We want to build our own seven-axis collaborative robot arm for small assembly shops, where it feeds parts and tends machines next to people, with no fence. It has to carry 3 kg at 860 mm, measured from the shoulder axis to the tool face. Keep it under 12.5 kg so one person can lift it onto a bench. Every joint should do at least 150°/s, and the wrist 250°/s. I want the elbow to fold 130° and the wrist 110° either way, and the tool to come back to the same spot within ±0.05 mm. It must notice when it bumps into someone, stay up when the power fails, and not let the gripper drop its part in an emergency stop.

It works indoors in the dry, off our 48 V DC cabinet at about 150 W in ordinary work. The cabinet's lead has an M12 hybrid connector with power and CAN. The benches have four M6 threads on a 112 mm circle, and the foot has to stay inside a 150 mm circle. Tools fit ISO 9409-1-50-4-M6 and plug into an eight-pole M8 socket: 24 V, two digital inputs, two digital outputs, two analogue inputs. No cables on the outside, they get snagged.

We'll make 200 a year. We're a small machine-building shop with two fitters, and we can't keep hardened production dies for numbers like that. A fitter must be able to change one joint without rewiring the rest of the arm.

## Design

**What the stretched arm asks of each joint**

The worst steady case is the arm held level at full reach. At the shoulder the payload alone asks 3 × 9.81 × 0.86 = 25 N m. I estimate 6.9 kg of arm beyond the shoulder, centred 0.42 m out, which adds 28 N m. That makes about 54 N m. The same sum gives about 22 N m at the elbow and 6 N m at the wrist. The roll joints beside them see similar torques when the next link points sideways. On a level bench the base joint only accelerates the arm.

The 860 mm divides into 390 mm of upper arm, 295 mm of forearm and 175 mm of hand. Four roll joints alternate with three pitch joints, and neighbouring axes meet without offsets.

**Three sizes of joint, not one**

A single joint size would suit two fitters, but it fails on weight. The bought parts of a shoulder-sized joint weigh about 0.7 kg more than those of a wrist-sized one. Used at J5, J6 and J7, which sit 0.585, 0.685 and 0.80 m out, they add 0.7 × 9.81 × 2.07 = 14 N m at the shoulder. That makes 68 N m, above what the shoulder joint can hold continuously. So there are three sizes, built alike.

Each joint has a frameless motor and a 100:1 strain wave gear on one hollow axis. With 70% efficiency:

- J1 and J2: 0.87 × 100 × 0.7 = 61 N m, rated at 60, with a 107 N m peak.
- J3 and J4: 31 N m rated, 70 N m peak.
- J5 to J7: 10 N m rated, 35 N m peak.

The shoulder is the tightest, at 60 against 54 N m. For acceleration it has 107 − 54 = 53 N m. Against an estimated 4.7 kg m², with the rotor's own inertia through the gear, that gives 11 rad/s², so it reaches 180°/s in about 0.3 s while lifting. The motors turn at 3,000 rpm for 180°/s and 5,000 rpm for 300°/s.

A crossed roller bearing round each gear cup carries the next link. J2's 107 N m peak tilts J1's bearing, which allows 150. J3's bearing sees about 70 N m in the same start and allows 100.

**Letting the elbow fold**

A fork with a bearing on each side is the stiff way to carry a pitch joint. For two 86 mm links to fold 130°, though, its slot must reach 43 × (1 + cos 50°) / sin 50° = 92 mm from the axis. That leaves two long cheeks and needs a second bearing. I carry each pitch joint on one side instead. The two links lie on opposite sides of the arm's middle plane and are waisted so that they pass each other. The elbow then turns ±145° and the wrist ±125°.

**Hollow links that need no dies**

The links are curved, closed shells, 4 mm thick. They can't be milled out from their ends, and halves bolted along the arm would add a seam in the load path. Sand casting round a core suits 200 arms a year and needs only patterns and core boxes. The metal is A356, treated to T6. The lower arm's waist is about 75 by 45 mm, with a section modulus near 7,500 mm³, so 107 N m gives 14 MPa, against a fatigue strength of about 60 MPa. Stress is low; the wall is set by what a sand casting fills soundly.

Only the ends and the cap openings need accuracy. Each end is machined to a pilot bore with a shoulder, into which the joint's ring slides, held by six to ten radial countersunk screws and clocked by a pin. A silicone band, pressed in a simple mould, covers the screws and the 0.6 mm seam. Three links have an opening over a drive board. Their caps are printed in PA12, which gives the snap fingers without an injection mould.

Housings, motor cases and output drums are turned from 6061 bar. Motor shafts are 42CrMo4, with ground bearing seats.

**Holding when the power fails**

A spring brake sits on each motor shaft. At J2 two faces with a friction of 0.3, pressed by 60 N at 23.6 mm, give 0.85 N m, or 85 N m at the joint. That is 1.6 times the stretched load. A stronger brake would stop the arm sooner but load the gear harder, so this one slips first. The price is run-on: from full speed downwards I estimate 20 to 45°, depending on gear friction. At full reach 45° is 0.86 × π / 4 = 0.68 m at the tool, too far next to people. So beside people a safety-rated limit in the controller holds tool and elbow to 0.25 m/s, where the stretched arm's full speed is 0.86 × π = 2.7 m/s. The brake's slip shrinks with the square of the speed, to 0.68 × (0.25 / 2.7)² = 0.006 m at the tool if the brake grips at once. Until it grips, though, the stretched arm falls, at up to 54 / 4.7 = 11.5 rad/s². If that takes 0.03 s, the tool gains 11.5 × 0.03 × 0.86 = 0.30 m/s and travels 0.012 m, and the slip from 0.55 m/s is 0.68 × (0.55 / 2.7)² = 0.028 m, so about 0.04 m in all. The arm can't be released for work beside people until its controller has this limit and is proven to keep it, and run-on and contact force have been measured at it. Only those measurements may raise it.

**Knowing where the tool is**

A motor encoder alone can't see the gear wind up. A stainless tube fixed to the output runs back through the motor shaft and carries a second magnetic ring beside the motor's. At 19 bits, one count at 860 mm is 2π × 860 / 524,288 = 0.01 mm. The difference between the rings, with the motor current, also serves to detect contact. A torque sensor in each joint would be more sensitive, but would lengthen every joint.

**Wires through turning joints**

The same tube, with an 8 mm bore, takes the cables: four power wires round a five-core bus lead, 4.3 mm over all. They pass a bush with a 6.4 mm bore and twist between a grommet at the drive board and a clamp on the drum. One harness through the whole arm would mean rewiring it to change a joint. So each section passes one joint at most, and the plugs that go through a tube are narrow enough for it. Service loops in four of the links let a joint come out as far as its plugs. Only the bus lead goes through J7.

The motor rail is fused at 12 A. A separate auxiliary rail feeds brakes, electronics and tool. A stop cuts the motor rail and drops the brakes, but leaves the tool's 24 V on.

**Bench and tool faces**

The foot is 128 mm across. At the 107 N m peak, tilting along a diagonal, the two bolts on that line see 107 / (2 × 0.056) = 960 N each, which is easy for M6: in class 8.8 its proof load is 11,600 N. The end piece is turned in one piece with the ISO face, and houses the tool board and M8 socket.

**Order of assembly and service**

Gear, bearing, motor, brake, tube, encoder and board are built into a joint on the bench and run in there. The arm then grows outward from the base, joint by link. J1 is plugged in through the foot, the pitch joints under their caps, and the others just outside their links. Each band is a closed ring, slipped over its link beforehand and stretched into its groove at the end; then the caps snap in. To change a joint, the fitter slides the band aside, takes out the screws, unplugs the harnesses on both sides of the joint and lifts the arm beyond away. For J2 and J6 the next joint must first be drawn out as far as its plugs.

**Check against the brief**

- 3 kg at 860 mm: met by calculation for torque; J2 has 60 N m against 54. That leaves out heat: a long run under load must show that the motor keeps its rating inside a closed link, or J2 needs a larger one. With a long gripper the wrist gives out first: it has 10 N m against 6, so the payload's centre may lie a little over 0.1 m beyond the tool face.
- Mass under 12.5 kg: met, at an estimated 11 kg.
- Speed: met by rating, 180°/s at J1 to J3 and 300°/s from J4 outward, but missed beside people: there the speed limit holds the stretched shoulder to 0.25 / 0.86 = 0.29 rad/s, or 17°/s, and the wrist's pitch joint to 0.25 / 0.175 = 1.4 rad/s, or 82°/s, unless the measurements allow more. This miss stays open: the buyer must be asked whether a scanner may slow the arm only while someone is near.
- Elbow and wrist: met, ±145° and ±125°. There are no hard stops, so the controller alone protects links and wires. In a power cut at full speed it can't: the run-on is far more than the 5° left before the pitch joints' links meet. Stops must be added, or each joint slowed near its limits until the run-on fits.
- ±0.05 mm: to be tested. The encoder resolves it, but gear and links must prove it.
- Contact sensing: to be tested on people-safe limits. Without torque sensors this is the largest risk; if the test fails, the joints must grow to take them.
- Staying up without power: met by calculation, 85 against 54 N m at J2, 50 against 22 at J4 and 20 against 6 at J6. The run-on must be measured and allowed for in the speed limit.
- Gripper keeps its part in a stop: met, its supply stays on.
- 48 V: met at the motors, which need 44 V at full speed. The cabinet must also have two contactors in the motor rail and a shunt that keeps braking under 53 V, which the buyer has yet to confirm. About 150 W in ordinary work: to be tested.
- Supply lead: open. Besides motor power and CAN it must carry the auxiliary 48 V and the stop line, on two 15 A and four 3 A poles; we need the cabinet connector's pin plan.
- Bench holes: met, four of 6.6 mm on 112 mm. Tool face: met, four M6 on 50 mm, pilot 63 h8. Tool signals: six and two supply poles fill the socket's eight, but the tool board's circuits for the six signals aren't in the model yet and must be added. Foot: met, 128 mm.
- Indoors and dry: met. The snap caps aren't sealed, so the arm shouldn't be hosed.
- No outside cables: met.
- 200 a year without hardened dies: met, with patterns, simple moulds and printing.
- Two fitters: to be tested; seven dense joints per arm are the bulk of their work.
- One joint changed without rewiring: met by the plugs; the time is to be tested.

design.py (build123d, millimetres) builds the pieces and their assembly, and ends with product, the parts list, where each made piece names the folder of its shop programs. Part 1 of 3:

FILE: design.py
"""Seven-axis collaborative arm for 3 kg at 860 mm: hollow cast links round seven strain wave joint modules."""

import cmath
import math
from collections import defaultdict
from functools import cache
from itertools import accumulate
from typing import NamedTuple

from build123d import *


# ---------------------------------------------------------------- axes
SHOULDER_HEIGHT, UPPER_ARM, FOREARM, HAND = 245, 390, 295, 175
J1_HEIGHT, J3_FROM_SHOULDER, J5_FROM_ELBOW, J7_FROM_WRIST = 115, 198, 195, 114  # to the middle of each band
J2_ASIDE, J4_ASIDE, J6_ASIDE = 10, 9, 13  # bands of the pitch joints, from the arm's middle plane
HEADING = -46.5  # where the base's socket points
POSE = (0, -24.5, 0, 75.5, 25, 71, 2)  # from the arm standing straight up
LIMITS = (175, 135, 180, 145, 180, 125, 360)  # each way, kept by the controller; the pitch joints end 5 degrees before their links meet
SPEEDS = (180, 180, 180, 300, 300, 300, 300)
RATIO, PAYLOAD = 100, 3

# ---------------------------------------------------------------- seam between two links, under the band
SEAM_GAP, BAND_PLAY, BAND_DEPTH, BAND_PROUD, BAND_STRETCH = 0.6, 0.2, 1.3, 0.2, 0.021
RING_WIDTH, LEDGE_WIDTH, LEDGE_DEPTH, LEDGE_RUN_OUT, LEAD_IN = 8, 1, 3, 2.4, 0.4
PILOT_PLAY, FIT_PLAY, SPIGOT_PLAY, SLIDE, PRESS = 0.03, 0.02, 0.01, 0.005, 0.005  # on the radius
RADIAL_SCREW_MARGIN, RADIAL_SCREW_LENGTH, HEAD_SUNK = 2.2, 8, 0.1  # the margin leaves about 1.5 between a countersink and the collar's face
PIN_D, PIN_LENGTH, PIN_SUNK, PIN_AT, PIN_SLOT_WIDTH, PIN_SLOT_DEPTH = 3, 6, 0.3, 3.3, 3.1, 5.2
PITCH = {2.5: 0.45, 3: 0.5, 4: 0.7, 5: 0.8, 6: 1, 10: 0.75, 12: 1, 17: 1, 20: 1}  # fine threads from M10 on, for the sockets and the motor shafts
CLEARANCE = {2.5: 2.9, 3: 3.4, 4: 4.5, 5: 5.5, 6: 6.6}
COUNTERBORE = {2.5: 4.9, 3: 5.9}
CONE_HEAD = 2.24  # ISO 10642: head diameter over thread diameter
DRILL_POINT, EDGE = 118, 0.3


# ---------------------------------------------------------------- joint modules
class Module(NamedTuple):
    """One size of joint module. Its origin is the housing's face for the gear, and +Z points to the output."""
    name: str
    skin_r: float  # the links at this joint
    band_width: float
    fit_r: float  # pilot rings of housing and drum
    seam: float  # middle of the band
    rim_angles: tuple  # screws round each pilot ring, clear of the shoulder's overhanging neck
    screws: int  # through the gear, and as many through the drum's floor
    screw: float
    gear: int  # catalogue size of the strain wave gear
    spline_r: float
    spline_width: float
    spline_pilot_r: float
    cord: float  # of the gear's O-rings
    gear_bolt_r: float  # the crossed rollers run on this circle too
    gear_bolt_length: float
    cup_r: float
    cup_length: float
    boss_r: float
    boss_width: float
    cup_screws: int
    cup_screw: float
    cup_screw_length: float
    cup_bolt_r: float
    cup_pin_r: float
    bearing_r: float  # crossed roller bearing: outside, depth of its tracks, width of its flanges, and the tilting moment that it allows in N m
    track: float
    flange: float
    moment: float
    drum_floor: float
    drum_wall: float
    floor_screw_length: float
    housing_back: float
    case_r: float
    stator_r: float
    stack: float
    end_turns: float
    rotor_r: float
    rotor_seat_r: float
    brake_r: float
    brake_width: float
    brake_torque: float
    motor: tuple  # rated and peak N m, and amperes rms at the peak
    torque: tuple  # rated and peak N m at the output: the motor's, through 70% of the ratio, within what the gear allows

    @property
    def collar_r(self): return self.skin_r - BAND_DEPTH
    @property
    def groove(self): return self.band_width / 2 + BAND_PLAY
    @property
    def screw_at(self): return self.screw + RADIAL_SCREW_MARGIN
    @property
    def pin_depth(self): return PIN_LENGTH + PIN_SUNK + 0.2 - (self.collar_r - self.fit_r)
    @property
    def gear_bolt_seat(self): return self.spline_width + 1.4 * self.screw - self.gear_bolt_length
    @property
    def case_bolt_r(self): return self.case_r + 2.5
    @property
    def case_flange_r(self): return self.case_r + 4.8
    @property
    def channel_r(self): return self.stator_r - END_TURN_INSET
    @property
    def wall_back(self): return STACK_FRONT + self.end_turns + AIR
    @property
    def stack_back(self): return STACK_FRONT - self.stack
    @property
    def case_floor(self): return self.stack_back - self.end_turns - AIR
    @property
    def case_back(self): return self.case_floor - CASE_FLOOR
    @property
    def case_hub(self): return self.case_back + BALL_BEARING_WIDTH + BEARING_LIP
    @property
    def notch_r(self): return self.channel_r - NOTCH_REACH
    @property
    def notch_end(self): return self.stack_back - AIR
    @property
    def brake_bolt_r(self): return self.brake_r - BRAKE_BOLT_INSET
    @property
    def disc_r(self): return self.brake_bolt_r - BRAKE_BOLT_INSET
    @property
    def brake_back(self): return self.case_back - self.brake_width
    @property
    def tail(self): return self.brake_back - AIR
    @property
    def ring_face(self): return self.brake_back - RING_FACE
    @property
    def reader_front(self): return self.brake_back - READER_PILLAR
    @property
    def board_front(self): return self.reader_front - READER_THICKNESS - READER_SPACER
    @property
    def ceiling(self): return self.cup_length - CUP_PILOT_DEPTH
    @property
    def race(self): return (self.spline_width + self.ceiling) / 2
    @property
    def floor_top(self): return self.ceiling + self.drum_floor
    @property
    def cup_pin_depth(self): return PIN_LENGTH - self.boss_width + AIR
    @property
    def drum_boss_r(self): return self.boss_r + 1
    @property
    def drum_face(self): return self.cup_length - self.boss_width + self.cup_screw_length + 0.4


# The gears are the long-cup, high-torque component sets of their sizes, with their catalogue lengths and bolt circles (size 20: 64 N m mean, 107 peak).
# Each output bearing lies round its cup. The cup's screws hold 151, 90 and 49 N m by friction, more than the motor's peak or the brake's steady slip puts on it.
# The pilot alone centres the cup; one dowel clocks it, in a radial slot of the drum.
# The brakes are whole rings, and screws and leads pass outside their coils. With 5 W in a hot coil, and a friction of 0.3 on both faces of the disc:
#   size   coil, radii x height   ampere-turns   mean radius of the lining   springs   pull across the gap, new and worn to 0.2   holds at the joint, and is asked
#   20     21.6 to 27.4 x 4.8     150            23.6                        60 N      164 and 113 N                              85 and 54 N m
#   17     15.3 to 18.4 x 6       145            19.6                        43 N      79 and 52 N                                50 and 22 N m
#   14     14.5 to 18.4 x 3.2     120            15.5                        22 N      40 and 25 N                                20 and 6 N m
# The springs are chosen so that, in a stop from full speed, the disc slips before gear and output bearings are overloaded.
LARGE = Module("20", skin_r=45, band_width=17, fit_r=40, seam=7, rim_angles=tuple(range(36, 325, 32)),
               screws=12, screw=3, gear=20, spline_r=35, spline_width=7.5, spline_pilot_r=27, cord=1, gear_bolt_r=31, gear_bolt_length=16,
               cup_r=25.5, cup_length=29, boss_r=16.5, boss_width=3, cup_screws=8, cup_screw=5, cup_screw_length=12, cup_bolt_r=12, cup_pin_r=13.5,
               bearing_r=35.5, track=2.5, flange=6, moment=150, drum_floor=4, drum_wall=1.8, floor_screw_length=8,
               housing_back=-14, case_r=34, stator_r=32.5, stack=15, end_turns=3.5, rotor_r=20.5, rotor_seat_r=12,
               brake_r=32.5, brake_width=12, brake_torque=0.85, motor=(0.87, 1.55, 9), torque=(60, 107))
MEDIUM = LARGE._replace(name="17", skin_r=43, fit_r=38, seam=3, rim_angles=(36, 72, 108, 144, 216, 252, 288, 324),
                        gear=17, spline_r=30, spline_width=6.5, spline_pilot_r=23, gear_bolt_r=27, gear_bolt_length=14,
                        cup_r=21.5, cup_length=26.5, boss_r=14, cup_screws=6, cup_bolt_r=9.5, cup_pin_r=10.75,
                        bearing_r=31.5, track=2, moment=100,
                        case_r=30, stator_r=27.5, stack=10, rotor_r=17.5,
                        brake_r=28, brake_torque=0.5, motor=(0.45, 1.0, 10), torque=(31, 70))
SMALL = Module("14", skin_r=35.5, band_width=16, fit_r=31.5, seam=-1.5, rim_angles=(30, 90, 150, 210, 270, 330),
               screws=8, screw=2.5, gear=14, spline_r=25, spline_width=6, spline_pilot_r=19, cord=0.6, gear_bolt_r=22, gear_bolt_length=12,
               cup_r=17.8, cup_length=23.5, boss_r=12, boss_width=2.4, cup_screws=6, cup_screw=4, cup_screw_length=8, cup_bolt_r=8.5, cup_pin_r=9.25,
               bearing_r=25.5, track=1.5, flange=5.2, moment=50, drum_floor=3, drum_wall=1.5, floor_screw_length=6,
               housing_back=-16.3, case_r=24.5, stator_r=22.5, stack=8, end_turns=3, rotor_r=14.5, rotor_seat_r=11.5,
               brake_r=23, brake_width=8, brake_torque=0.2, motor=(0.16, 0.5, 5), torque=(10, 35))
TOOL = SMALL._replace(name="14S", seam=-8)  # its gear stands forward, inside the end piece

AIR = 0.5  # between neighbours that must not touch
SPLINE_PILOT, SPLINE_RECESS, CUP_PILOT_DEPTH, CUP_BORE, CUP_ROOM, CUP_WALL = 2, 2.2, 1.6, 10, 0.7, 0.4
STACK_FRONT, END_TURN_INSET, ROTOR_STOP_WIDTH, ROTOR_STOP_HEIGHT = -11.5, 1.2, 1.5, 1
CASE_FLOOR, CASE_FLANGE, CASE_ANGLES, CASE_SCREW_LENGTH = 3.5, 2, (45, 135, 225, 315), 6
# The motor shaft runs in two 6704 bearings. The rear one locates it both ways: the brake clamps its outer ring, and the encoder's ring, as a nut,
# clamps its inner one through the brake's hub. The front one floats on a wave washer.
SHAFT_D, SHOULDER_R, BALL_BEARING_D, BALL_BEARING_WIDTH, BEARING_HUB_R, BEARING_LIP, LIP_R = 20, 11, 27, 4, 15.5, 1, 12.5
FRONT_BEARING = STACK_FRONT + AIR  # its rear face
WASHER_ROOM, WASHER_HEIGHT, WASHER_FREE, WASHER_STRIP = 1, 1.2, 1.8, 0.25
SEAL_D, SEAL_WIDTH, SEAL_GRIP, WEB_R = 26, 3, 0.05, 11.5
NOSE_D, GENERATOR_WIDTH, GENERATOR_HUB, NOSE = 17, 5.5, 7, 12.5
FLAT_DEPTH, FLAT_PLAY = 0.5, 0.05  # the hubs' flats, and what the shaft's lie under them; the round seats centre the hubs, and the nuts clamp them
NUT_D, NUT_FACE_D, NUT_WIDTH = 28, 24, 5  # KM 3, DIN 981
# The cable tube turns with the output. Its tail runs in a 6700 bearing inside the motor shaft, behind a lip seal.
TUBE_D, TUBE_FRONT_D, TUBE_BORE, SHAFT_BORE, TUBE_BEARING_D, TUBE_SEAL_D, TUBE_SEAL_AT, TUBE_JOURNAL = 10, 9.6, 8, 11, 15, 14, 4.3, 8
TUBE_SHOULDER_D, RING_SEAT_D, TUBE_FLANGE_D, TUBE_FLANGE_WIDTH, TUBE_O_RING, TUBE_CORD = 11.2, 12, 15, 0.8, 9.5, 1
DRUM_RELIEF, DRUM_CHAMFER, SET_SCREW_LENGTH, SET_SCREW_ANGLE, CUP_PIN_TRAVEL = 0.3, 2, 6, 255, 0.6
REAR_SCREW, REAR_BOLT_R, BRAKE_ANGLES, PILLAR_ANGLES = 2.5, 20, (30, 150, 270), (60, 180, 300)  # the pillars stand on a pole of the brake
BRAKE_PILOT, BRAKE_BOLT_INSET, BRAKE_SCREW_SUNK, BRAKE_SCREW_REACH, BRAKE_THREAD_DEPTH = 1, 3, 1, 3, 4.2
BRAKE_END_PLATE, BRAKE_DISC_WIDTH, BRAKE_GAP = 1, 1.2, 0.15
PILLAR_FLATS, PILLAR_STUD, READER_PILLAR = 4.5, 3, 5
MOTOR_RING_R, MOTOR_RING_FLATS, OUTPUT_RING_R, OUTPUT_RING_WIDTH, RING_FACE, RING_HUB_LENGTH = 16.5, 32, 12, 1.8, 3.5, 3.5
READER_R, READER_INNER_R, READER_THICKNESS, READER_SPACER, READER_GAP, READER_PLUG_R = 23, 7, 1, 3, 104, 12
LEAD_ANGLE, NOTCH_WIDTH, NOTCH_REACH, NOTCH_CORNER = 120, 15, 4, 2.5  # the stator's plug passes the notch in the motor case
BOARD_THICKNESS, BOARD_HOLE_D, BOARD_SCREW_LENGTH, DRIVE_SCREW_LENGTH = 1.6, 2.7, 8, 14
DRIVE_BOARD_R, DRIVE_BOARD_BORE_R, DRIVE_BOARD_FLAT, OUTWARD_MOUTH_R, INWARD_MOUTH_R, BRAKE_HEADER_ASIDE = 25.5, 8, 18, 17.5, 10, 5


# ---------------------------------------------------------------- plugs and wires
class Connector(NamedTuple):
    """A socket and its plug. Those that go through a cable tube are 6 wide over their latches, and pass it one after another."""
    header: str
    plug: str
    what: str
    width: float
    depth: float
    plug_width: float
    plug_in: float
    plug_out: float = 1.5
    height: float = 2
    roof: float = 0

    @property
    def latch_height(self): return self.height - HEADER_FLOOR - LATCH_COVER
    @property
    def wire_height(self): return (HEADER_FLOOR + self.height - self.roof) / 2


MOTOR = Connector("Header", "Plug", "Pico-Lock 2.0, 6 poles of 5 A", width=16, depth=7.6, plug_width=12, plug_in=5)
BRAKE = Connector("Brake header", "Brake plug", "DF52, 2 poles of 2 A", width=4.2, depth=3.6, plug_width=1.6, plug_in=3)
POWER = Connector("Power header", "Power plug", "Pico-Lock 2.0, 2 poles of 6.5 A", width=8, depth=7.6, plug_width=4, plug_in=5)
BUS = Connector("Bus header", "Bus plug", "DF52, 5 poles of 2 A", width=6.2, depth=3.6, plug_width=3.6, plug_in=3)
TOOL_PORT = Connector("Tool header", "Tool plug", "DF52, 8 poles of 1.5 A", width=8.6, depth=3.6, plug_width=6, plug_in=3)
TOOL_BUS = Connector("Upright header", "Upright plug", "PicoBlade, upright, 5 poles of 1 A", width=9, depth=4.7, plug_width=6, plug_in=3.2, plug_out=1, height=3.7, roof=0.5)
# The supply's leads have plugs of another series than the arm's, so that none of them can be plugged in past the fuse.
INLET = Connector("Inlet header", "Inlet plug", "Nano-Fit, upright, 2 poles of 8 A", width=6.6, depth=9.6, plug_width=4, plug_in=7, plug_out=7, height=4.5, roof=0.5)
IN_LINE = Connector("In-line socket", "In-line plug", "wire to wire, 2 x 5 poles of 8 A", width=15, depth=15, plug_width=11, plug_in=7, plug_out=6, height=7, roof=0.5)
HEADER_FLOOR, LATCH_COVER, LATCH_GAP, LATCH_ARM, LATCH_BARB, ROW_PITCH, POLE_PITCH, INLET_PITCH = 0.3, 0.6, 0.35, 0.3, 0.35, 8.9, 2, 2.5
ENCODER_SOCKET_HEIGHT, IN_LINE_R, IN_LINE_MOUTH, IN_LINE_BEHIND_CLAMP = 2, 15, 5, 120
# A harness is five loose, round wires: four for the motor rail, round the bus lead. Grommets and clamps are narrower than what they hold by GRIP.
POWER_D, BUS_D, GRIP, WIRE_BEND, HARNESS_BEND = 1.4, 1.5, 0.2, 4.6, 14
HARNESS_D = BUS_D + 2 * POWER_D
CLAMP_STRIP, CLAMP_WIDTH, CLAMP_REACH, CLAMP_RUN = 0.5, 6, 5.7, 7
BUSH_BORE, BUSH_LENGTH, BUSH_FLANGE_D, BUSH_FLANGE, BUSH_ROUND = 6.4, 5, 12, 1.5, 2.5
BUSH_GRIP = 0.05  # on the radius, in the cable tube's reamed bore
PHASE_D, PHASE_BEND, BRAKE_LEAD_D, BRAKE_LEAD_PITCH, BRAKE_LEAD_BEND = 1.3, 4.2, 0.7, 0.8, 2.5


# ---------------------------------------------------------------- links
class Link(NamedTuple):
    """A hollow elbow. Its barrel lies on the Y axis and opens toward +Y; its neck ends on the Z axis.
    rows steer the skin as the control polygon of a spline, from the barrel to the neck:
    y, z on the inside of the bend; y, z on its outside; half width; fullness and egg shape in per cent."""
    pitch: Module
    aside: float
    roll: Module
    length: float
    rows: tuple
    cap: tuple = None  # lean of the cap's plane, its distance from the origin, radius of the opening, and how far that is undercut for the barbs
    fingers: tuple = (45, 135, 225, 315)  # of the cap, clear of the drive board by more than they spring


LINK_WALL, CAP_WALL = 4, 2
CASTING = "aluminium A356"
SKIN_SECTIONS, SKIN_POINTS = 54, 24
SHOULDER = Link(LARGE, J2_ASIDE, LARGE, SHOULDER_HEIGHT - J1_HEIGHT, cap=(13, 40.5, 38, 3.8), rows=(
    (-1, 45, -12, -45, 45, 0, 0), (-4, 45, -33, -45, 45, 0, 0), (-10, 45, -55, -42, 45, 4, -1), (-15, 45, -68, -9, 45, 8, -4),
    (-13, 47, -62, 27, 44, 6, -4), (-1, 56, -48, 56, 42, 5, -3), (15, 75, -43, 75, 41, 2, -2), (33, 89, -44, 89, 43, 1, -1),
    (45, 98, -45, 98, 45, 0, 0), (45, 112, -45, 112, 45, 0, 0)))
LOWER_ARM = Link(LARGE, -J2_ASIDE, MEDIUM, J3_FROM_SHOULDER, rows=(
    (-20, 45, -28, -45, 45, 0, 0), (-21, 45, -53, -42, 45, 5, 1), (-22, 46, -64, -17, 45, 8, 2), (-22, 50, -68, 24, 42, 7, 0),
    (-20, 66, -64, 63, 37, 3, -1), (-8, 96, -58, 96, 34, 2, -1), (18, 124, -52, 125, 36, 1, -2), (40, 151, -47, 151, 41, 0, -1),
    (46, 170, -45, 170, 43, 0, 0), (45, 181, -44, 181, 43, 0, 0)))
UPPER_LINK = Link(MEDIUM, -J4_ASIDE, MEDIUM, UPPER_ARM - J3_FROM_SHOULDER, rows=(
    (-19, 43, -26, -43, 43, 0, 0), (-21, 43, -46, -40, 43, 8, -1), (-23, 44, -62, -16, 42, 11, -2), (-24, 48, -64, 24, 38, 10, -2),
    (-19, 65, -60, 62, 33, 6, -1), (-11, 93, -56, 93, 31, 4, -1), (12, 116, -52, 116, 34, 2, -1), (33, 137, -47, 137, 41, 0, -1),
    (45, 159, -43, 159, 43, 0, 0), (45, 174, -43, 174, 43, 0, 0)))
FOREARM_LINK = Link(MEDIUM, J4_ASIDE, SMALL, J5_FROM_ELBOW, cap=(13, 41, 36, 3.8), rows=(
    (-5, 43, -12, -43, 43, 0, 0), (-12, 43, -33, -43, 43, 1, -1), (-18, 43, -58, -41, 43, 5, -1), (-22, 43, -71, -9, 43, 7, -1),
    (-18, 45, -62, 24, 38, 5, -1), (-7, 58, -46, 58, 31, 2, 0), (8, 93, -38, 93, 29, 0, 0), (27, 129, -34, 129, 32, 0, 0),
    (39, 158, -35, 158, 35.5, 0, 0), (36, 176, -35.5, 176, 35.5, 0, 0)))
WRIST = Link(SMALL, J6_ASIDE, SMALL, FOREARM - J5_FROM_ELBOW, cap=(17, 22.5, 29, 2.8), fingers=(30, 150, 225, 315), rows=(
    (2, 35.5, -5, -35.5, 35.5, 0, 0), (-1, 35.5, -19, -32, 35.5, 0, 0), (-4, 35.5, -39, -28, 35.5, 3, 0), (-6, 35.5, -48, -7, 35, 5, 0),
    (-4, 37, -41, 18, 33, 4, 0), (3, 44, -30, 43, 28, 1, 1), (14, 58, -26, 58, 26, 0, 1), (30, 69, -29, 69, 31, 0, 1),
    (39, 75, -33, 75, 35, 0, 0), (36, 84, -35.5, 84, 35.5, 0, 0)))
HAND_LINK = Link(SMALL, -J6_ASIDE, TOOL, J7_FROM_WRIST, rows=(  # its barrel is domed on the far side, over the harness's bow
    (-22, 35.5, -31, -35.5, 35.5, 0, 0), (-23, 35.5, -45, -34, 35.5, 4, 0), (-24, 36, -62, -16, 34, 2, -1), (-24, 39, -61, 17, 33, 0, -1),
    (-21, 48, -49, 46, 31, 3, 0), (-11, 60, -42, 60, 30, 4, 0), (14, 66, -38, 66, 31, 2, 0), (33, 72, -36, 72, 34, 0, 0),
    (36, 85, -35.5, 85, 35, 0, 0), (35.5, 97, -35.5, 97, 35.5, 0, 0)))

# the caps' hold: a rim in the opening, slit into four barbed fingers, with a key, gaps for the cables and the motor, and a slot to prise it off
CAP_LEDGE, CAP_CATCH, CATCH_WIDTH = 4.5, 2, 4
RIM_PLAY, RIM_WALL, RIM_ROOT, RIM_DEPTH, KEY_WIDTH = 0.25, 1.2, 5, 1.5, 4
KEY_DEPTH = CAP_CATCH + AIR  # the key's notch goes through the ledge
SKIRT_DEPTH, RIM_GAP, BARB, BARB_ARC, SLIT_ARC, PRY_WIDTH, PRY_HEIGHT = 4.4, 70, 0.5, 18, 2, 6, 0.8

# ---------------------------------------------------------------- base
FOOT_R, COLUMN_HEIGHT = 64, J1_HEIGHT - LARGE.groove
FLARE = ((63.5, 17.5, 8), (48, 35, 20), (46, 58, 120))  # radius, height and blend of each corner between foot and column
FOOT_BOLT_R, FOOT_BOLT, FOOT_ANGLES, RECESS_WIDTH, RECESS_FLOOR, SPOT_FACE_D = 56, 6, (45, 135, 225, 315), 14, 12, 12
FOOT_DOWEL_D, FOOT_DOWEL_DEPTH, FOOT_DOWEL_ANGLES = 5, 8, (90, 270)
BASE_ROOM_R = 41.5
COVER_R, COVER_THICKNESS, COVER_RECESS, COVER_PLAY, COVER_BOLT_R, COVER_SCREWS = 51, 3, 3.3, 0.3, 46, 12
COVER_SCREW, COVER_SCREW_LENGTH = 3, 8
SOCKET_HEIGHT, SOCKET_THREAD, BEZEL_D, BEZEL_WIDTH, SOCKET_LENGTH, SOCKET_SEAT_D = 10, 12, 15, 2, 10, 15.5
SOCKET_SEAT_R = FOOT_R - BEZEL_WIDTH - 0.3
BASE_BOARD_R, BASE_BOARD_BOLT_R, BASE_BOARD_ANGLES, BASE_MOUTH_R, INLET_R, BASE_PILLAR = 30, 25, (45, 135, 225, 315), 25, 20, 5

# ---------------------------------------------------------------- end piece; its face is ISO 9409-1-50-4-M6
END_R, END_LENGTH, LOBE_HEIGHT, LOBE_R, LOBE_ROOT_R, LOBE_CUT, LOBE_FILLET = 35, HAND - J7_FROM_WRIST, 7, 31.5, 22.5, 60, 2
TOOL_BOLT_R, TOOL_BOLT, TOOL_THREAD_DEPTH, TOOL_DOWEL_D, TOOL_RECESS_D, TOOL_RECESS_DEPTH = 25, 6, 6, 6, 31.5, 10
TOOL_DOWEL_ANGLE, END_FLOOR = 90, 13
TOOL_SOCKET_AT, TOOL_SOCKET_THREAD, TOOL_SOCKET_LENGTH, TOOL_SEAT_R, TOOL_SEAT_D = 38.5, 10, 4.5, 34, 15
TOOL_BEZEL_D, TOOL_BEZEL_WIDTH, TOOL_BEZEL_FLATS, TOOL_CORD = 14, 2.5, 13, 1
TOOL_BOARD_R, TOOL_BOARD_BOLT_R, TOOL_BOARD_ANGLES, TOOL_MOUTH_R, TOOL_BUS_R, TOOL_SPACER = 24, 19.5, (30, 150, 210, 330), 22, 16.5, 2


# ================================================================ helpers
def polar(r, angle, z=0):
    return Vector(r * math.cos(math.radians(angle)), r * math.sin(math.radians(angle)), z)


def evenly(count, first=0):
    return [first + k * 360 / count for k in range(count)]


def between(count):
    return evenly(count, 180 / count)


def chamfered(corners):
    """The points of an outline whose corners are (r, z) or (r, z, chamfer)."""
    points = []
    for k, (r, z, *size) in enumerate(corners):
        if not any(size):
            points.append((r, z))
            continue
        for other in (corners[k - 1], corners[(k + 1) % len(corners)]):
            share = size[0] / math.dist((r, z), other[:2])
            points.append((r + (other[0] - r) * share, z + (other[1] - z) * share))
    return points


def half_section(corners):
    """A face in the XZ plane, to revolve about Z."""
    return Face(Wire.make_polygon([(r, 0, z) for r, z in chamfered(corners)]))


def ring(inner, outer, z0, z1):
    return half_section([(inner, z0), (outer, z0), (outer, z1), (inner, z1)])


def on_face(r, angles, z, up=1):
    """Places on a circle, their Z axes pointing out of a face that looks up (1) or down (-1)."""
    return [Pos(polar(r, a, z)) * Rot(0 if up > 0 else 180, 0, 0) for a in angles]


def on_rim(r, angles, z):
    """Places round a cylinder, their Z axes pointing outward."""
    return [Rot(0, 0, a) * Pos(r, 0, z) * Rot(0, 90, 0) for a in angles]


def point_length(d, angle=DRILL_POINT):
    return d / 2 / math.tan(math.radians(angle / 2))


def tap_depths(size, reach):
    """For a screw that reaches so far in: the depth of the thread, and of the core hole's full diameter."""
    return reach + 1.5 * PITCH[size], reach + 3.2 * PITCH[size]


@cache
def tapped(size, reach):
    """The room of a blind tapped hole, down from the origin."""
    core, (thread, depth) = size - PITCH[size], tap_depths(size, reach)
    return Solid.revolve(half_section([(0, 1), (size / 2, 1), (size / 2, -thread), (core / 2, -thread), (core / 2, -depth),
                                       (0, -depth - point_length(core))]), 360, Axis.Z)


@cache
def drilled(d, depth):
    return Solid.revolve(half_section([(0, 1), (d / 2, 1), (d / 2, -depth), (0, -depth - point_length(d))]), 360, Axis.Z)


@cache
def countersunk(size, depth, sunk=0):
    """The room of a clearance hole whose countersink takes the head so far under the origin."""
    head, hole = CONE_HEAD * size / 2 + sunk, CLEARANCE[size] / 2
    return Solid.revolve(half_section([(0, 0.1), (head + 0.1, 0.1), (hole, hole - head), (hole, -depth), (0, -depth)]), 360, Axis.Z)


def cut(room, places):
    """In a BuildPart: takes the room away at each place."""
    with Locations(*places):
        add(room, mode=Mode.SUBTRACT)


def two_flats(d, z, play=0):
    """A shaft's section with its two flats, as a face at height z."""
    return Pos(0, 0, z) * (Face(Wire.make_circle(d / 2 + play)) & Face.make_rect(2 * d, d - 2 * FLAT_DEPTH + 2 * play))


# ================================================================ skins
def pitch_port(link):
    """The middle of the band on the barrel; Z points into the link, X toward the neck."""
    return Plane((0, link.aside, 0), x_dir=(0, 0, 1), z_dir=(0, -1, 0)).location


def roll_port(link):
    return Plane((0, 0, link.length), x_dir=(0, -1, 0), z_dir=(0, 0, -1)).location


def cap_seat(link):
    """The middle of the opening under the cap; Z points out of the link, Y toward the neck."""
    lean, distance = link.cap[:2]
    return Pos(0, -distance / math.cos(math.radians(lean)), 0) * Rot(90 + lean, 0, 0)


def inward(before, at, after, depth):
    """A corner of a polygon, moved so far to the left of its two sides."""
    one, two = (Vector(at) - Vector(before)).normalized(), (Vector(after) - Vector(at)).normalized()
    way = (one + two).normalized()
    return tuple(Vector(at) + Vector(-way.Y, way.X) * (depth / way.dot(one) ** 0.5))[:2]


@cache
def skin_rows(link, depth):
    """All rows of the skin, or of the room so deep under it; a room runs a little past both ends."""
    y, r = link.aside - link.pitch.groove, link.pitch.skin_r
    z, s = link.length - link.roll.groove, link.roll.skin_r
    rows = [(y, r, y, -r, r, 0, 0), *link.rows, (s, z, -s, z, s, 0, 0)]
    if not depth:
        return rows
    y, r, z, s = y + AIR, r - depth, z + AIR, s - depth
    middle = lambda row: ((row[0] + row[2]) / 2, (row[1] + row[3]) / 2)
    inner = [(*inward(a[:2], b[:2], c[:2], depth), *inward(a[2:4], b[2:4], c[2:4], -depth),
              b[4] - depth * math.hypot(1, (c[4] - a[4]) / math.dist(middle(a), middle(c))), *b[5:]) for a, b, c in zip(rows, rows[1:], rows[2:])]
    return [(y, r, y, -r, r, 0, 0), *inner, (s, z, -s, z, s, 0, 0)]


def skin_section(rows, u):
    """Half the section at u, from 0 at the barrel's band to 1 at the neck's, on the cubic B-spline of the rows."""
    spans = len(rows) - 3
    knots = [0, 0, 0, *range(spans + 1), spans, spans, spans]
    k = min(int(u * spans), spans - 1)
    near = rows[k:k + 4]
    for level in (1, 2, 3):
        shares = [(u * spans - knots[k + j]) / (knots[k + j + 4 - level] - knots[k + j]) for j in range(level, 4)]
        near = [[a + (b - a) * t for a, b in zip(p, q)] for p, q, t in zip(near, near[1:], shares)]
    y0, z0, y1, z1, half, full, egg = near[0]
    points = []
    for j in range(SKIN_POINTS + 1):
        c, s = math.cos(math.pi * j / SKIN_POINTS), math.sin(math.pi * j / SKIN_POINTS)
        across = (1 - c * (1 + full / 100 * s * s)) / 2
        points.append(Vector(half * s * (1 + full / 100 * c * c + egg / 100 * c), y0 + (y1 - y0) * across, z0 + (z1 - z0) * across))
    return points


@cache
def skin(link, depth=0):
    """The link's outer body, or the room that lies so deep inside it: one half lofted through its sections, and mirrored at the parting."""
    sections = [skin_section(skin_rows(link, depth), k / SKIN_SECTIONS) for k in range(SKIN_SECTIONS + 1)]
    half = Face.make_surface_from_array_of_points(sections, tol=0.03, min_deg=3, max_deg=5)
    sides = Shell([half, half.mirror(Plane.YZ)])
    mouths = Wire.combine([edge for edge in sides.edges() if abs(edge.center().X) > 1])
    return Solid(Shell([*sides.faces(), *(Face(mouth) for mouth in mouths)]))


# ================================================================ links, base, caps, bands, end piece
def collar_bore(m):
    """A link's bore from its mouth inward: the pilot, the shoulder that the module stops on, and the way past it."""
    stop = SEAM_GAP / 2 + RING_WIDTH
    return [(m.fit_r + LEAD_IN, SEAM_GAP / 2), (m.fit_r, SEAM_GAP / 2 + LEAD_IN), (m.fit_r, stop), (m.fit_r - LEDGE_WIDTH, stop)]


def collar_holes(m, port=Location()):
    """In a BuildPart: the countersunk holes under the band, and the slot for the clocking pin."""
    cut(countersunk(m.screw, m.collar_r - m.fit_r + 0.5, HEAD_SUNK), [port * spot for spot in on_rim(m.collar_r, m.rim_angles, m.screw_at)])
    with Locations(port * Pos(m.fit_r + 1, 0, 0)):
        Box(8, PIN_SLOT_WIDTH, 2 * PIN_SLOT_DEPTH, mode=Mode.SUBTRACT)


def ledge_back(m, bore):
    """Behind its shoulder a collar runs out into the wall at 45 degrees."""
    end, inner = m.groove + LEDGE_DEPTH, m.fit_r - LEDGE_WIDTH
    return [(0, end + bore - inner), (bore, end + bore - inner), (inner + LEDGE_RUN_OUT, end + LEDGE_RUN_OUT), (m.collar_r, m.groove + 1)]


def collar(m, port):
    """In a BuildPart: the machined end of a link, with the band's seat outside and the module's pilot inside."""
    end = m.groove + LEDGE_DEPTH
    add(port * Solid.revolve(half_section([(0, SEAM_GAP / 2), *ledge_back(m, m.fit_r - LEDGE_WIDTH - AIR), (m.collar_r, SEAM_GAP / 2)]), 360, Axis.Z))
    cut(Solid.revolve(half_section([(0, SEAM_GAP / 2), *collar_bore(m), (m.fit_r - LEDGE_WIDTH, end + AIR), (0, end + AIR)]), 360, Axis.Z), [port])
    collar_holes(m, port)


def beyond_cap_seat(link, depth=0):
    """All that lies outside the cap's plane, lowered by depth."""
    return cap_seat(link) * Pos(0, 0, -depth) * Solid.make_cylinder(2 * link.pitch.skin_r, 50)


@cache
def link_room(link):
    """The hollow inside a link; under a cap it leaves a ledge."""
    room = skin(link, LINK_WALL)
    return room - beyond_cap_seat(link, CAP_LEDGE) if link.cap else room


def make_link(link):
    with BuildPart() as part:
        add(skin(link))
        add(link_room(link), mode=Mode.SUBTRACT)
        if link.cap:
            r, catch = link.cap[2], link.cap[2] + link.cap[3]
            add(beyond_cap_seat(link), mode=Mode.SUBTRACT)
            opening = [(0, 1), (r, 1), (r, -CAP_CATCH), (catch, -CAP_CATCH), (catch, -CAP_CATCH - CATCH_WIDTH), (0, -CAP_CATCH - CATCH_WIDTH)]
            cut(Solid.revolve(half_section(opening), 360, Axis.Z), [cap_seat(link)])
            with Locations(cap_seat(link) * Pos(0, r, 0)):
                Cylinder(KEY_WIDTH / 2, 2 * KEY_DEPTH, mode=Mode.SUBTRACT)
        collar(link.pitch, pitch_port(link))
        collar(link.roll, roll_port(link))
    return part.part


def make_shoulder(): return make_link(SHOULDER)
def make_lower_arm(): return make_link(LOWER_ARM)
def make_upper_arm(): return make_link(UPPER_LINK)
def make_forearm(): return make_link(FOREARM_LINK)
def make_wrist(): return make_link(WRIST)
def make_hand(): return make_link(HAND_LINK)


def make_cap(link):
    """The dome that completes a link's skin, about the middle of its seat."""
    to_seat, r, reach = cap_seat(link).inverse(), link.cap[2] - RIM_PLAY, RIM_PLAY + BARB
    # a barb goes in at 35 degrees, and lies against the ledge at 45: the four fingers take some 60 N, and let go when the cap is prised
    crest = -CAP_CATCH - BARB
    barb = half_section([(r - LEAD_IN, crest + reach + LEAD_IN), (r + reach, crest), (r + reach, crest - 0.2), (r - LEAD_IN, -SKIRT_DEPTH)])
    with BuildPart() as part:
        add(to_seat * skin(link))
        split(bisect_by=Plane.XY, keep=Keep.TOP)
        # hollow within the rim, and a gutter round it that lets it spring
        for room in (ring(0, r - RIM_WALL, -1, 30), ring(r, 2 * r, -1, RIM_ROOT)):
            add((to_seat * skin(link, CAP_WALL)) & Solid.revolve(room, 360, Axis.Z), mode=Mode.SUBTRACT)
        revolve(half_section([(r - RIM_WALL, 0), (r, 0), (r, -SKIRT_DEPTH, LEAD_IN), (r - RIM_WALL, -SKIRT_DEPTH)]), Axis.Z)
        # a slit on each side of each barb, up to the rim's root
        slits = [Solid.revolve(Rot(0, 0, angle) * ring(r - RIM_WALL - AIR, r + AIR, -SKIRT_DEPTH, RIM_ROOT), SLIT_ARC, Axis.Z)
                 for middle in link.fingers for angle in (middle - BARB_ARC / 2 - SLIT_ARC, middle + BARB_ARC / 2)]
        for slit in slits:
            add((to_seat * skin(link, CAP_WALL)) & slit, mode=Mode.SUBTRACT)
        for angle in (90, 270):
            revolve(Rot(0, 0, angle - RIM_GAP / 2) * ring(r - 3, r + 1, -SKIRT_DEPTH, -RIM_DEPTH), Axis.Z, RIM_GAP, mode=Mode.SUBTRACT)
        for angle in link.fingers:
            revolve(Rot(0, 0, angle - BARB_ARC / 2) * barb, Axis.Z, BARB_ARC)
        with Locations((0, r, 0)):
            Cylinder(KEY_WIDTH / 2 - RIM_PLAY, 2 * RIM_DEPTH)
        with Locations((link.pitch.skin_r, 0, 0)):
            Box(8, PRY_WIDTH, 2 * PRY_HEIGHT, mode=Mode.SUBTRACT)
    return part.part


def make_shoulder_cap(): return make_cap(SHOULDER)
def make_elbow_cap(): return make_cap(FOREARM_LINK)
def make_wrist_cap(): return make_cap(WRIST)


def band_section(m):
    """As moulded. Stretched into its groove, it grips the link on the motor's side (-Z), runs clear of the other, and stands 1 proud."""
    half, outer = m.band_width / 2, m.skin_r + BAND_PROUD
    tight, free = (1 - BAND_STRETCH) * m.collar_r, m.collar_r + BAND_PLAY
    return [(tight, -half), (outer, -half, 0.3), (outer, half, 0.3), (free, half), (free, -SEAM_GAP / 2), (tight, -SEAM_GAP)]


def make_band(m):
    with BuildPart() as part:
        revolve(half_section(band_section(m)), Axis.Z)
    return part.part


BASE_PORT = Plane((0, 0, J1_HEIGHT), x_dir=(0, 1, 0), z_dir=(0, 0, -1)).location


@cache
def base_body():
    """The base's outer body: foot, flare and column, with the recesses for its four bolts."""
    with BuildPart() as part:
        with BuildSketch(Plane.XZ):
            Polygon((0, 0), (FOOT_R, 0), *[corner[:2] for corner in FLARE], (LARGE.skin_r, COLUMN_HEIGHT), (0, COLUMN_HEIGHT), align=None)
            for r, z, blend in FLARE:
                fillet(vertices().sort_by_distance((r, z))[0], blend)
        revolve(axis=Axis.Z)
        with BuildSketch(Plane.XY.offset(RECESS_FLOOR + AIR)):
            with Locations(*[Rot(0, 0, a) * Pos(FOOT_BOLT_R + 10, 0) for a in FOOT_ANGLES]):
                SlotCenterToCenter(20, RECESS_WIDTH)
        extrude(amount=30, taper=-1.5, mode=Mode.SUBTRACT)
    return part.part


def make_base():
    with BuildPart() as part:
        add(base_body())
        revolve(half_section([(0, 0), (COVER_R + COVER_PLAY, 0), (COVER_R + COVER_PLAY, COVER_RECESS), (BASE_ROOM_R, COVER_RECESS),
                              (BASE_ROOM_R, J1_HEIGHT), (0, J1_HEIGHT)]), Axis.Z, mode=Mode.SUBTRACT)
        collar(LARGE, BASE_PORT)
        with Locations(*on_face(FOOT_BOLT_R, FOOT_ANGLES, RECESS_FLOOR + 1)):
            Cylinder(SPOT_FACE_D / 2, 2, mode=Mode.SUBTRACT)
        cut(drilled(CLEARANCE[FOOT_BOLT], RECESS_FLOOR + 1), on_face(FOOT_BOLT_R, FOOT_ANGLES, 0, -1))
        cut(drilled(FOOT_DOWEL_D, FOOT_DOWEL_DEPTH), on_face(FOOT_BOLT_R, FOOT_DOWEL_ANGLES, 0, -1))
        cut(tapped(COVER_SCREW, COVER_SCREW_LENGTH - COVER_THICKNESS), on_face(COVER_BOLT_R, between(COVER_SCREWS), COVER_RECESS, -1))
        socket = half_section([(0, 5), (SOCKET_SEAT_D / 2, 5), (SOCKET_SEAT_D / 2, 0), (SOCKET_THREAD / 2, 0), (SOCKET_THREAD / 2, -SOCKET_LENGTH - 2),
                               (SOCKET_THREAD / 2 - 0.5, -SOCKET_LENGTH - 2), (SOCKET_THREAD / 2 - 0.5, -25), (0, -25)])
        cut(Solid.revolve(socket, 360, Axis.Z), on_rim(SOCKET_SEAT_R, [0], SOCKET_HEIGHT))
    return part.part


def make_base_cover():
    with BuildPart() as part:
        with BuildSketch():
            Circle(COVER_R)
        extrude(amount=COVER_THICKNESS)
        cut(countersunk(COVER_SCREW, COVER_THICKNESS), on_face(COVER_BOLT_R, between(COVER_SCREWS), 0, -1))
        with Locations(*on_face(BASE_BOARD_BOLT_R, BASE_BOARD_ANGLES, COVER_THICKNESS)):
            Hole(REAR_SCREW / 2)
    return part.part


TOOL_SEAT = on_rim(TOOL_SEAT_R, [TOOL_DOWEL_ANGLE], TOOL_SOCKET_AT)[0]


def end_piece_section():
    m, ceiling, deck = TOOL, END_LENGTH - END_FLOOR, END_LENGTH - LOBE_HEIGHT
    inside = [*collar_bore(m), (m.fit_r - LEDGE_WIDTH, ceiling), (0, ceiling)]
    face = [(0, END_LENGTH - TOOL_RECESS_DEPTH), (TOOL_RECESS_D / 2, END_LENGTH - TOOL_RECESS_DEPTH), (TOOL_RECESS_D / 2, END_LENGTH, 0.5)]
    outside = [(LOBE_R, END_LENGTH, 0.5), (LOBE_R, deck), (END_R, deck, 0.5), (END_R, m.groove), (m.collar_r, m.groove), (m.collar_r, SEAM_GAP / 2)]
    return inside + face + outside


def lobe_cut():
    """One of the three gaps between the lobes, about +X."""
    with BuildSketch() as gap:
        with BuildLine():
            root = CenterArc((0, 0), LOBE_ROOT_R, -LOBE_CUT / 2, LOBE_CUT)
            Polyline(root @ 1, polar(2 * END_R, LOBE_CUT / 2), polar(2 * END_R, -LOBE_CUT / 2), root @ 0)
        make_face()
        fillet(gap.vertices().sort_by(Axis.X)[:2], LOBE_FILLET)
    return gap.sketch


def make_end_piece():
    ceiling = END_LENGTH - END_FLOOR
    with BuildPart() as part:
        revolve(half_section(end_piece_section()), Axis.Z)
        collar_holes(TOOL)
        for turn in (90, 180, 270):
            extrude(Pos(0, 0, END_LENGTH - LOBE_HEIGHT) * Rot(0, 0, TOOL_DOWEL_ANGLE + turn) * lobe_cut(), LOBE_HEIGHT, dir=(0, 0, 1), mode=Mode.SUBTRACT)
        cut(tapped(TOOL_BOLT, TOOL_THREAD_DEPTH), on_face(TOOL_BOLT_R, evenly(4, 45), END_LENGTH))
        cut(drilled(TOOL_DOWEL_D, TOOL_THREAD_DEPTH + 1), on_face(TOOL_BOLT_R, [TOOL_DOWEL_ANGLE], END_LENGTH))
        cut(tapped(REAR_SCREW, BOARD_SCREW_LENGTH - BOARD_THICKNESS - TOOL_SPACER), on_face(TOOL_BOARD_BOLT_R, TOOL_BOARD_ANGLES, ceiling, -1))
        with Locations(TOOL_SEAT):
            Cylinder(TOOL_SEAT_D / 2, 2, align=(Align.CENTER, Align.CENTER, Align.MIN), mode=Mode.SUBTRACT)
        cut(drilled(TOOL_SOCKET_THREAD, TOOL_SOCKET_LENGTH + 1), [TOOL_SEAT])
    return part.part


# ================================================================ joint modules: made pieces
def radial_reach(m, side):
    """How far a link's screws reach into the pilot ring behind (-1) or ahead of (1) the seam; where its wall is thin, the thread goes through."""
    z = m.seam + side * m.screw_at
    if side > 0:
        return m.fit_r - m.bearing_r
    if z > 0 or z < FRONT_BEARING:
        return m.fit_r - (m.spline_r if z > 0 else m.case_r)
    return RADIAL_SCREW_LENGTH + HEAD_SUNK - (m.collar_r - m.fit_r)


def pilot_holes(m, side):
    """In a BuildPart: the tapped holes and the pin's blind hole round a pilot ring."""
    cut(tapped(m.screw, radial_reach(m, side)), on_rim(m.fit_r, m.rim_angles, m.seam + side * m.screw_at))
    cut(drilled(PIN_D, m.pin_depth), on_rim(m.fit_r, [0], m.seam + side * PIN_AT))


def housing_section(m):
    """From the rear face through the bores, over the gear's face and back along the outside."""
    front, fit, seat, seal = m.seam - SEAM_GAP / 2, m.fit_r - PILOT_PLAY, BALL_BEARING_D / 2 + SLIDE, SEAL_D / 2 - SEAL_GRIP
    web, seal_back, rim = FRONT_BEARING + BALL_BEARING_WIDTH + WASHER_ROOM, -SPLINE_RECESS - SEAL_WIDTH, m.spline_r + (0.2 if front > 0 else 0.3)
    bores = [(m.case_r, m.housing_back, EDGE), (m.case_r, FRONT_BEARING), (seat, FRONT_BEARING, EDGE), (seat, web), (WEB_R, web),
             (WEB_R, seal_back), (seal, seal_back), (seal, -SPLINE_RECESS, EDGE), (m.spline_pilot_r, -SPLINE_RECESS), (m.spline_pilot_r, 0, 0.2)]
    # the pilot ring stands round the circular spline, or a nose carries the gear ahead of the ring
    face = [(rim, 0), (rim, front, LEAD_IN * (front > 0)), (fit, front), (fit, front - RING_WIDTH, EDGE)]
    body = [(m.case_flange_r, front - RING_WIDTH), (m.case_flange_r, m.housing_back, EDGE)]
    return bores + face + (body if front - RING_WIDTH > m.housing_back + AIR else [])


def make_housing(m):
    with BuildPart() as part:
        revolve(half_section(housing_section(m)), Axis.Z)
        # channel for the stator's end turns
        revolve(ring(BEARING_HUB_R, m.channel_r, FRONT_BEARING, m.wall_back), Axis.Z, mode=Mode.SUBTRACT)
        with Locations(*on_face(m.gear_bolt_r, between(m.screws), FRONT_BEARING, -1)):
            CounterBoreHole(CLEARANCE[m.screw] / 2, COUNTERBORE[m.screw] / 2, m.gear_bolt_seat - FRONT_BEARING)
        cut(tapped(REAR_SCREW, CASE_SCREW_LENGTH - CASE_FLANGE), on_face(m.case_bolt_r, CASE_ANGLES, m.housing_back, -1))
        pilot_holes(m, -1)
    return part.part


def motor_case_section(m):
    """From the mouth through the bores to the brake's pilot, and forward along the outside."""
    mouth, bore, seat, spigot = FRONT_BEARING - 0.3, m.stator_r + FIT_PLAY, BALL_BEARING_D / 2 + SLIDE, m.case_r - SPIGOT_PLAY
    lip, flange, pilot, rim = m.case_back + BALL_BEARING_WIDTH, m.housing_back - CASE_FLANGE, m.brake_r + PILOT_PLAY, m.case_back - BRAKE_PILOT
    return [(bore, mouth, LEAD_IN), (bore, m.stack_back), (m.channel_r, m.stack_back), (m.channel_r, m.case_hub), (LIP_R, m.case_hub), (LIP_R, lip),
            (seat, lip), (seat, m.case_back, EDGE), (pilot, m.case_back), (pilot, rim, EDGE), (m.case_r, rim, EDGE), (m.case_r, flange), (m.case_flange_r, flange, EDGE),
            (m.case_flange_r, m.housing_back), (spigot, m.housing_back), (spigot, mouth, EDGE)]

def make_motor_case(m):
    with BuildPart() as part:
        revolve(half_section(motor_case_section(m)), Axis.Z)
        # channel for the stator's end turns
        revolve(ring(BEARING_HUB_R, m.channel_r, m.case_floor, m.case_hub), Axis.Z, mode=Mode.SUBTRACT)
        with Locations(*on_face(m.case_bolt_r, CASE_ANGLES, m.housing_back)):
            Hole(CLEARANCE[REAR_SCREW] / 2)
        with Locations(*on_face(m.brake_bolt_r, BRAKE_ANGLES, m.case_floor)):
            Hole(REAR_SCREW / 2, CASE_FLOOR)
        # notch for the stator's leads, open to the rear and to the side
        with BuildSketch(Plane.XY.offset(m.notch_end)):
            with Locations(Rot(0, 0, LEAD_ANGLE) * Pos(m.notch_r, 0)):
                RectangleRounded(m.case_r, NOTCH_WIDTH, NOTCH_CORNER, align=(Align.MIN, Align.CENTER))
        extrude(amount=m.case_back - BRAKE_PILOT - m.notch_end, mode=Mode.SUBTRACT)
    return part.part


def shaft_section(m):
    """From the tail along the outside to the nose, and back through the bore."""
    r, seat, stop, seal = SHAFT_D / 2 + PRESS, m.rotor_seat_r - FIT_PLAY, m.rotor_seat_r + ROTOR_STOP_HEIGHT, TUBE_SEAL_D / 2 - SEAL_GRIP
    rear, rotor, seal_front = m.case_back + BALL_BEARING_WIDTH, STACK_FRONT - ROTOR_STOP_WIDTH, m.tail + TUBE_SEAL_AT + SEAL_WIDTH
    outside = [(SHAFT_D / 2, m.tail, 0.6), (SHAFT_D / 2, m.case_back), (r, m.case_back), (r, rear), (SHOULDER_R, rear), (SHOULDER_R, m.stack_back - 1),
               (seat, m.stack_back), (seat, rotor), (stop, rotor), (stop, STACK_FRONT), (SHOULDER_R, STACK_FRONT), (SHOULDER_R, FRONT_BEARING),
               (r, FRONT_BEARING), (r, 0, EDGE), (NOSE_D / 2, 0), (NOSE_D / 2, NOSE, 0.6)]
    inside = [(SHAFT_BORE / 2, NOSE), (SHAFT_BORE / 2, seal_front), (seal, seal_front), (seal, m.tail + BALL_BEARING_WIDTH, 0.2),
              (TUBE_BEARING_D / 2 - PRESS, m.tail + BALL_BEARING_WIDTH), (TUBE_BEARING_D / 2 - PRESS, m.tail, EDGE)]
    return outside + inside


def make_motor_shaft(m):
    with BuildPart() as part:
        revolve(half_section(shaft_section(m)), Axis.Z)
        # flats for the wave generator and for the brake's hub
        for d, z, way in ((NOSE_D, 0, Align.MIN), (SHAFT_D, m.case_back, Align.MAX)):
            with Locations(*[(0, side * (d / 2 - FLAT_DEPTH - FLAT_PLAY + 1), z) for side in (1, -1)]):
                Box(d, 2, 20, align=(Align.CENTER, Align.CENTER, way), mode=Mode.SUBTRACT)
    return part.part


def cup_angles(m):
    """The cup's screws, and between them its two dowel holes and the two set screws that hold the cable tube."""
    gaps = evenly(m.cup_screws, SET_SCREW_ANGLE)
    return evenly(m.cup_screws, SET_SCREW_ANGLE + 180 / m.cup_screws), (gaps[1], gaps[1] + 180), (gaps[0], gaps[2])


def set_screw_spots(m, r):
    return on_rim(r, cup_angles(m)[2], (m.floor_top + m.drum_face) / 2)


def drum_section(m):
    """From the mouth through the inside to the boss's face, and back along the outside."""
    mouth, bore, fit, body = m.seam + SEAM_GAP / 2, m.bearing_r + SPIGOT_PLAY, m.fit_r - PILOT_PLAY, m.bearing_r + m.drum_wall
    back, cup, tube = mouth + RING_WIDTH, m.boss_r + SPIGOT_PLAY, TUBE_FRONT_D / 2
    gland, gland_end = tube + 0.8 * TUBE_CORD, m.cup_length + 1.35 * TUBE_CORD
    return [(bore + DRUM_RELIEF, mouth, LEAD_IN), (bore + DRUM_RELIEF, back), (bore, back + AIR), (bore, m.ceiling), (cup, m.ceiling, 0.2), (cup, m.cup_length),
            (gland, m.cup_length), (gland, gland_end), (tube, gland_end), (tube, m.drum_face, EDGE), (m.drum_boss_r, m.drum_face, 0.5), (m.drum_boss_r, m.floor_top),
            (body, m.floor_top, DRUM_CHAMFER), (body, back), (fit, back, EDGE), (fit, mouth)]


def make_output_drum(m):
    screws, pins, _ = cup_angles(m)
    with BuildPart() as part:
        revolve(half_section(drum_section(m)), Axis.Z)
        with Locations(*on_face(m.gear_bolt_r, evenly(m.screws), m.floor_top)):
            Hole(CLEARANCE[m.screw] / 2, m.drum_floor)
        with Locations(*on_face(m.cup_bolt_r, screws, m.drum_face)):
            Hole(m.cup_screw / 2)
        with BuildSketch(Plane.XY.offset(m.cup_length)):
            with Locations(Rot(0, 0, pins[0]) * Pos(m.cup_pin_r, 0)):
                SlotCenterToCenter(CUP_PIN_TRAVEL, PIN_SLOT_WIDTH)
        extrude(amount=m.cup_pin_depth, mode=Mode.SUBTRACT)
        cut(drilled(REAR_SCREW, m.drum_boss_r - TUBE_FRONT_D / 2 + AIR), set_screw_spots(m, m.drum_boss_r))
        pilot_holes(m, 1)
    return part.part


def tube_section(m):
    """From the flange behind the output's encoder ring, past the ring's seat and the journal, to the front; the bore's ends are broken for the harness and its bush."""
    front, journal, seat, back = TUBE_FRONT_D / 2 - SPIGOT_PLAY, TUBE_D / 2 - SLIDE, RING_SEAT_D / 2 - FIT_PLAY, m.ring_face - TUBE_FLANGE_WIDTH
    return [(TUBE_FLANGE_D / 2, back), (TUBE_FLANGE_D / 2, m.ring_face), (seat, m.ring_face), (seat, m.tail - AIR - LEAD_IN), (TUBE_SHOULDER_D / 2, m.tail - AIR),
            (TUBE_SHOULDER_D / 2, m.tail), (journal, m.tail), (journal, m.tail + TUBE_JOURNAL), (front, m.tail + TUBE_JOURNAL + 1),
            (front, m.drum_face, 0.2), (TUBE_BORE / 2, m.drum_face, EDGE), (TUBE_BORE / 2, back, 0.8)]


def make_cable_tube(m):
    with BuildPart() as part:
        revolve(half_section(tube_section(m)), Axis.Z)
    return part.part


def round_board(radius, bolt_r, angles, bore_r=0, flat=None):
    with BuildPart() as part:
        with BuildSketch():
            Circle(radius)
            if bore_r:
                Circle(bore_r, mode=Mode.SUBTRACT)
                split(bisect_by=Plane.YZ.rotated((0, 0, LEAD_ANGLE)).offset(flat), keep=Keep.BOTTOM)
            with Locations(*[polar(bolt_r, a) for a in angles]):
                Circle(BOARD_HOLE_D / 2, mode=Mode.SUBTRACT)
        extrude(amount=BOARD_THICKNESS)
    return part.part


def make_drive_board(): return round_board(DRIVE_BOARD_R, REAR_BOLT_R, PILLAR_ANGLES, DRIVE_BOARD_BORE_R, DRIVE_BOARD_FLAT)
def make_base_board(): return round_board(BASE_BOARD_R, BASE_BOARD_BOLT_R, BASE_BOARD_ANGLES)
def make_tool_board(): return round_board(TOOL_BOARD_R, TOOL_BOARD_BOLT_R, TOOL_BOARD_ANGLES)


def on_board(r, angle, inward=False, under=False):
    """The place of a socket on a board: the middle of its mouth, with X pointing out of it."""
    return Rot(0, 0, angle) * Pos(r, 0, 0 if under else BOARD_THICKNESS) * Rot(180 * under, 0, 180 * inward)


def upright(kind, seat):
    """The place of a socket that stands on that seat, with its mouth facing away from the board."""
    return seat * Pos(kind.wire_height, 0, kind.depth) * Rot(0, -90, 0)


def row(place):
    """The three sockets of a harness, side by side about that place."""
    return [(kind, place * Pos(0, k * ROW_PITCH, 0)) for k, kind in ((-1, POWER), (0, BUS), (1, POWER))]


LINK_ROW, TUBE_ROW = on_board(OUTWARD_MOUTH_R, LEAD_ANGLE), on_board(INWARD_MOUTH_R, -LEAD_ANGLE, inward=True)
MOTOR_HEADER, ENCODER_SOCKET = on_board(OUTWARD_MOUTH_R, 0, under=True), on_board(READER_PLUG_R, LEAD_ANGLE, under=True)
BRAKE_HEADER = on_board(OUTWARD_MOUTH_R, LEAD_ANGLE, under=True) * Pos(0, BRAKE_HEADER_ASIDE, 0)
SUPPLY_BUS, INLET_ROW, ARM_ROW = on_board(BASE_MOUTH_R, 0), on_board(INLET_R, 0), on_board(BASE_MOUTH_R, 90)
INLET_SEATS = [INLET_ROW * Pos(0, k * ROW_PITCH, 0) for k in (-1, 1)]
TOOL_HEADER, HAND_SEAT = on_board(TOOL_MOUTH_R, 120), on_board(TOOL_BUS_R, 180)
HAND_HEADER = upright(TOOL_BUS, HAND_SEAT)  # it faces the end piece's mouth


# ================================================================ joint modules: bought pieces
# Teeth, balls, rollers and windings are left out, and wave generator and cup are drawn round
def make_ring(inner, outer, width, bore_edge=0, rim_edge=0):
    with BuildPart() as part:
        revolve(half_section([(inner, 0, bore_edge), (outer, 0, rim_edge), (outer, width, rim_edge), (inner, width, bore_edge)]), Axis.Z)
    return part.part


def make_stator(m):
    bore, turns, hub = m.rotor_r + AIR, m.channel_r - AIR, max(m.rotor_r, BEARING_HUB_R) + 1
    front, back = STACK_FRONT + m.end_turns, m.stack_back - m.end_turns
    with BuildPart() as part:
        revolve(half_section([(bore, STACK_FRONT), (hub, STACK_FRONT), (hub, front, 1), (turns, front, 1), (turns, STACK_FRONT), (m.stator_r, STACK_FRONT),
                              (m.stator_r, m.stack_back, EDGE), (turns, m.stack_back), (turns, back, 1), (hub, back, 1), (hub, m.stack_back), (bore, m.stack_back)]), Axis.Z)
    return part.part


def make_rotor(m):
    recess, stop = m.rotor_seat_r + ROTOR_STOP_HEIGHT + 0.2, STACK_FRONT - ROTOR_STOP_WIDTH
    with BuildPart() as part:
        revolve(half_section([(m.rotor_seat_r, m.stack_back), (m.rotor_r, m.stack_back), (m.rotor_r, STACK_FRONT), (recess, STACK_FRONT),
                              (recess, stop), (m.rotor_seat_r, stop, EDGE)]), Axis.Z)
    return part.part


def make_bearing_inner_ring(bore, outside): return make_ring(bore / 2, (bore + outside) / 4 - 0.05, BALL_BEARING_WIDTH, bore_edge=0.2)
def make_bearing_outer_ring(bore, outside): return make_ring((bore + outside) / 4, outside / 2, BALL_BEARING_WIDTH, rim_edge=0.2)


def make_wave_washer():
    # three waves, drawn 0.2 into the bearing; over the stack's tolerance of 0.35 each way they press with 5 to 13 N, and never lie flat
    rise, outer = (WASHER_HEIGHT - WASHER_STRIP) / 2, BALL_BEARING_D / 2 - 0.2
    waves = [Edge.make_spline([polar(r, a, rise * (1 + math.cos(math.radians(3 * a)))) for a in evenly(24)], periodic=True) for r in (outer - 1.4, outer)]
    with BuildPart() as part:
        add(Solid.extrude(Face.make_surface_from_curves(*waves), (0, 0, WASHER_STRIP)))
    return part.part
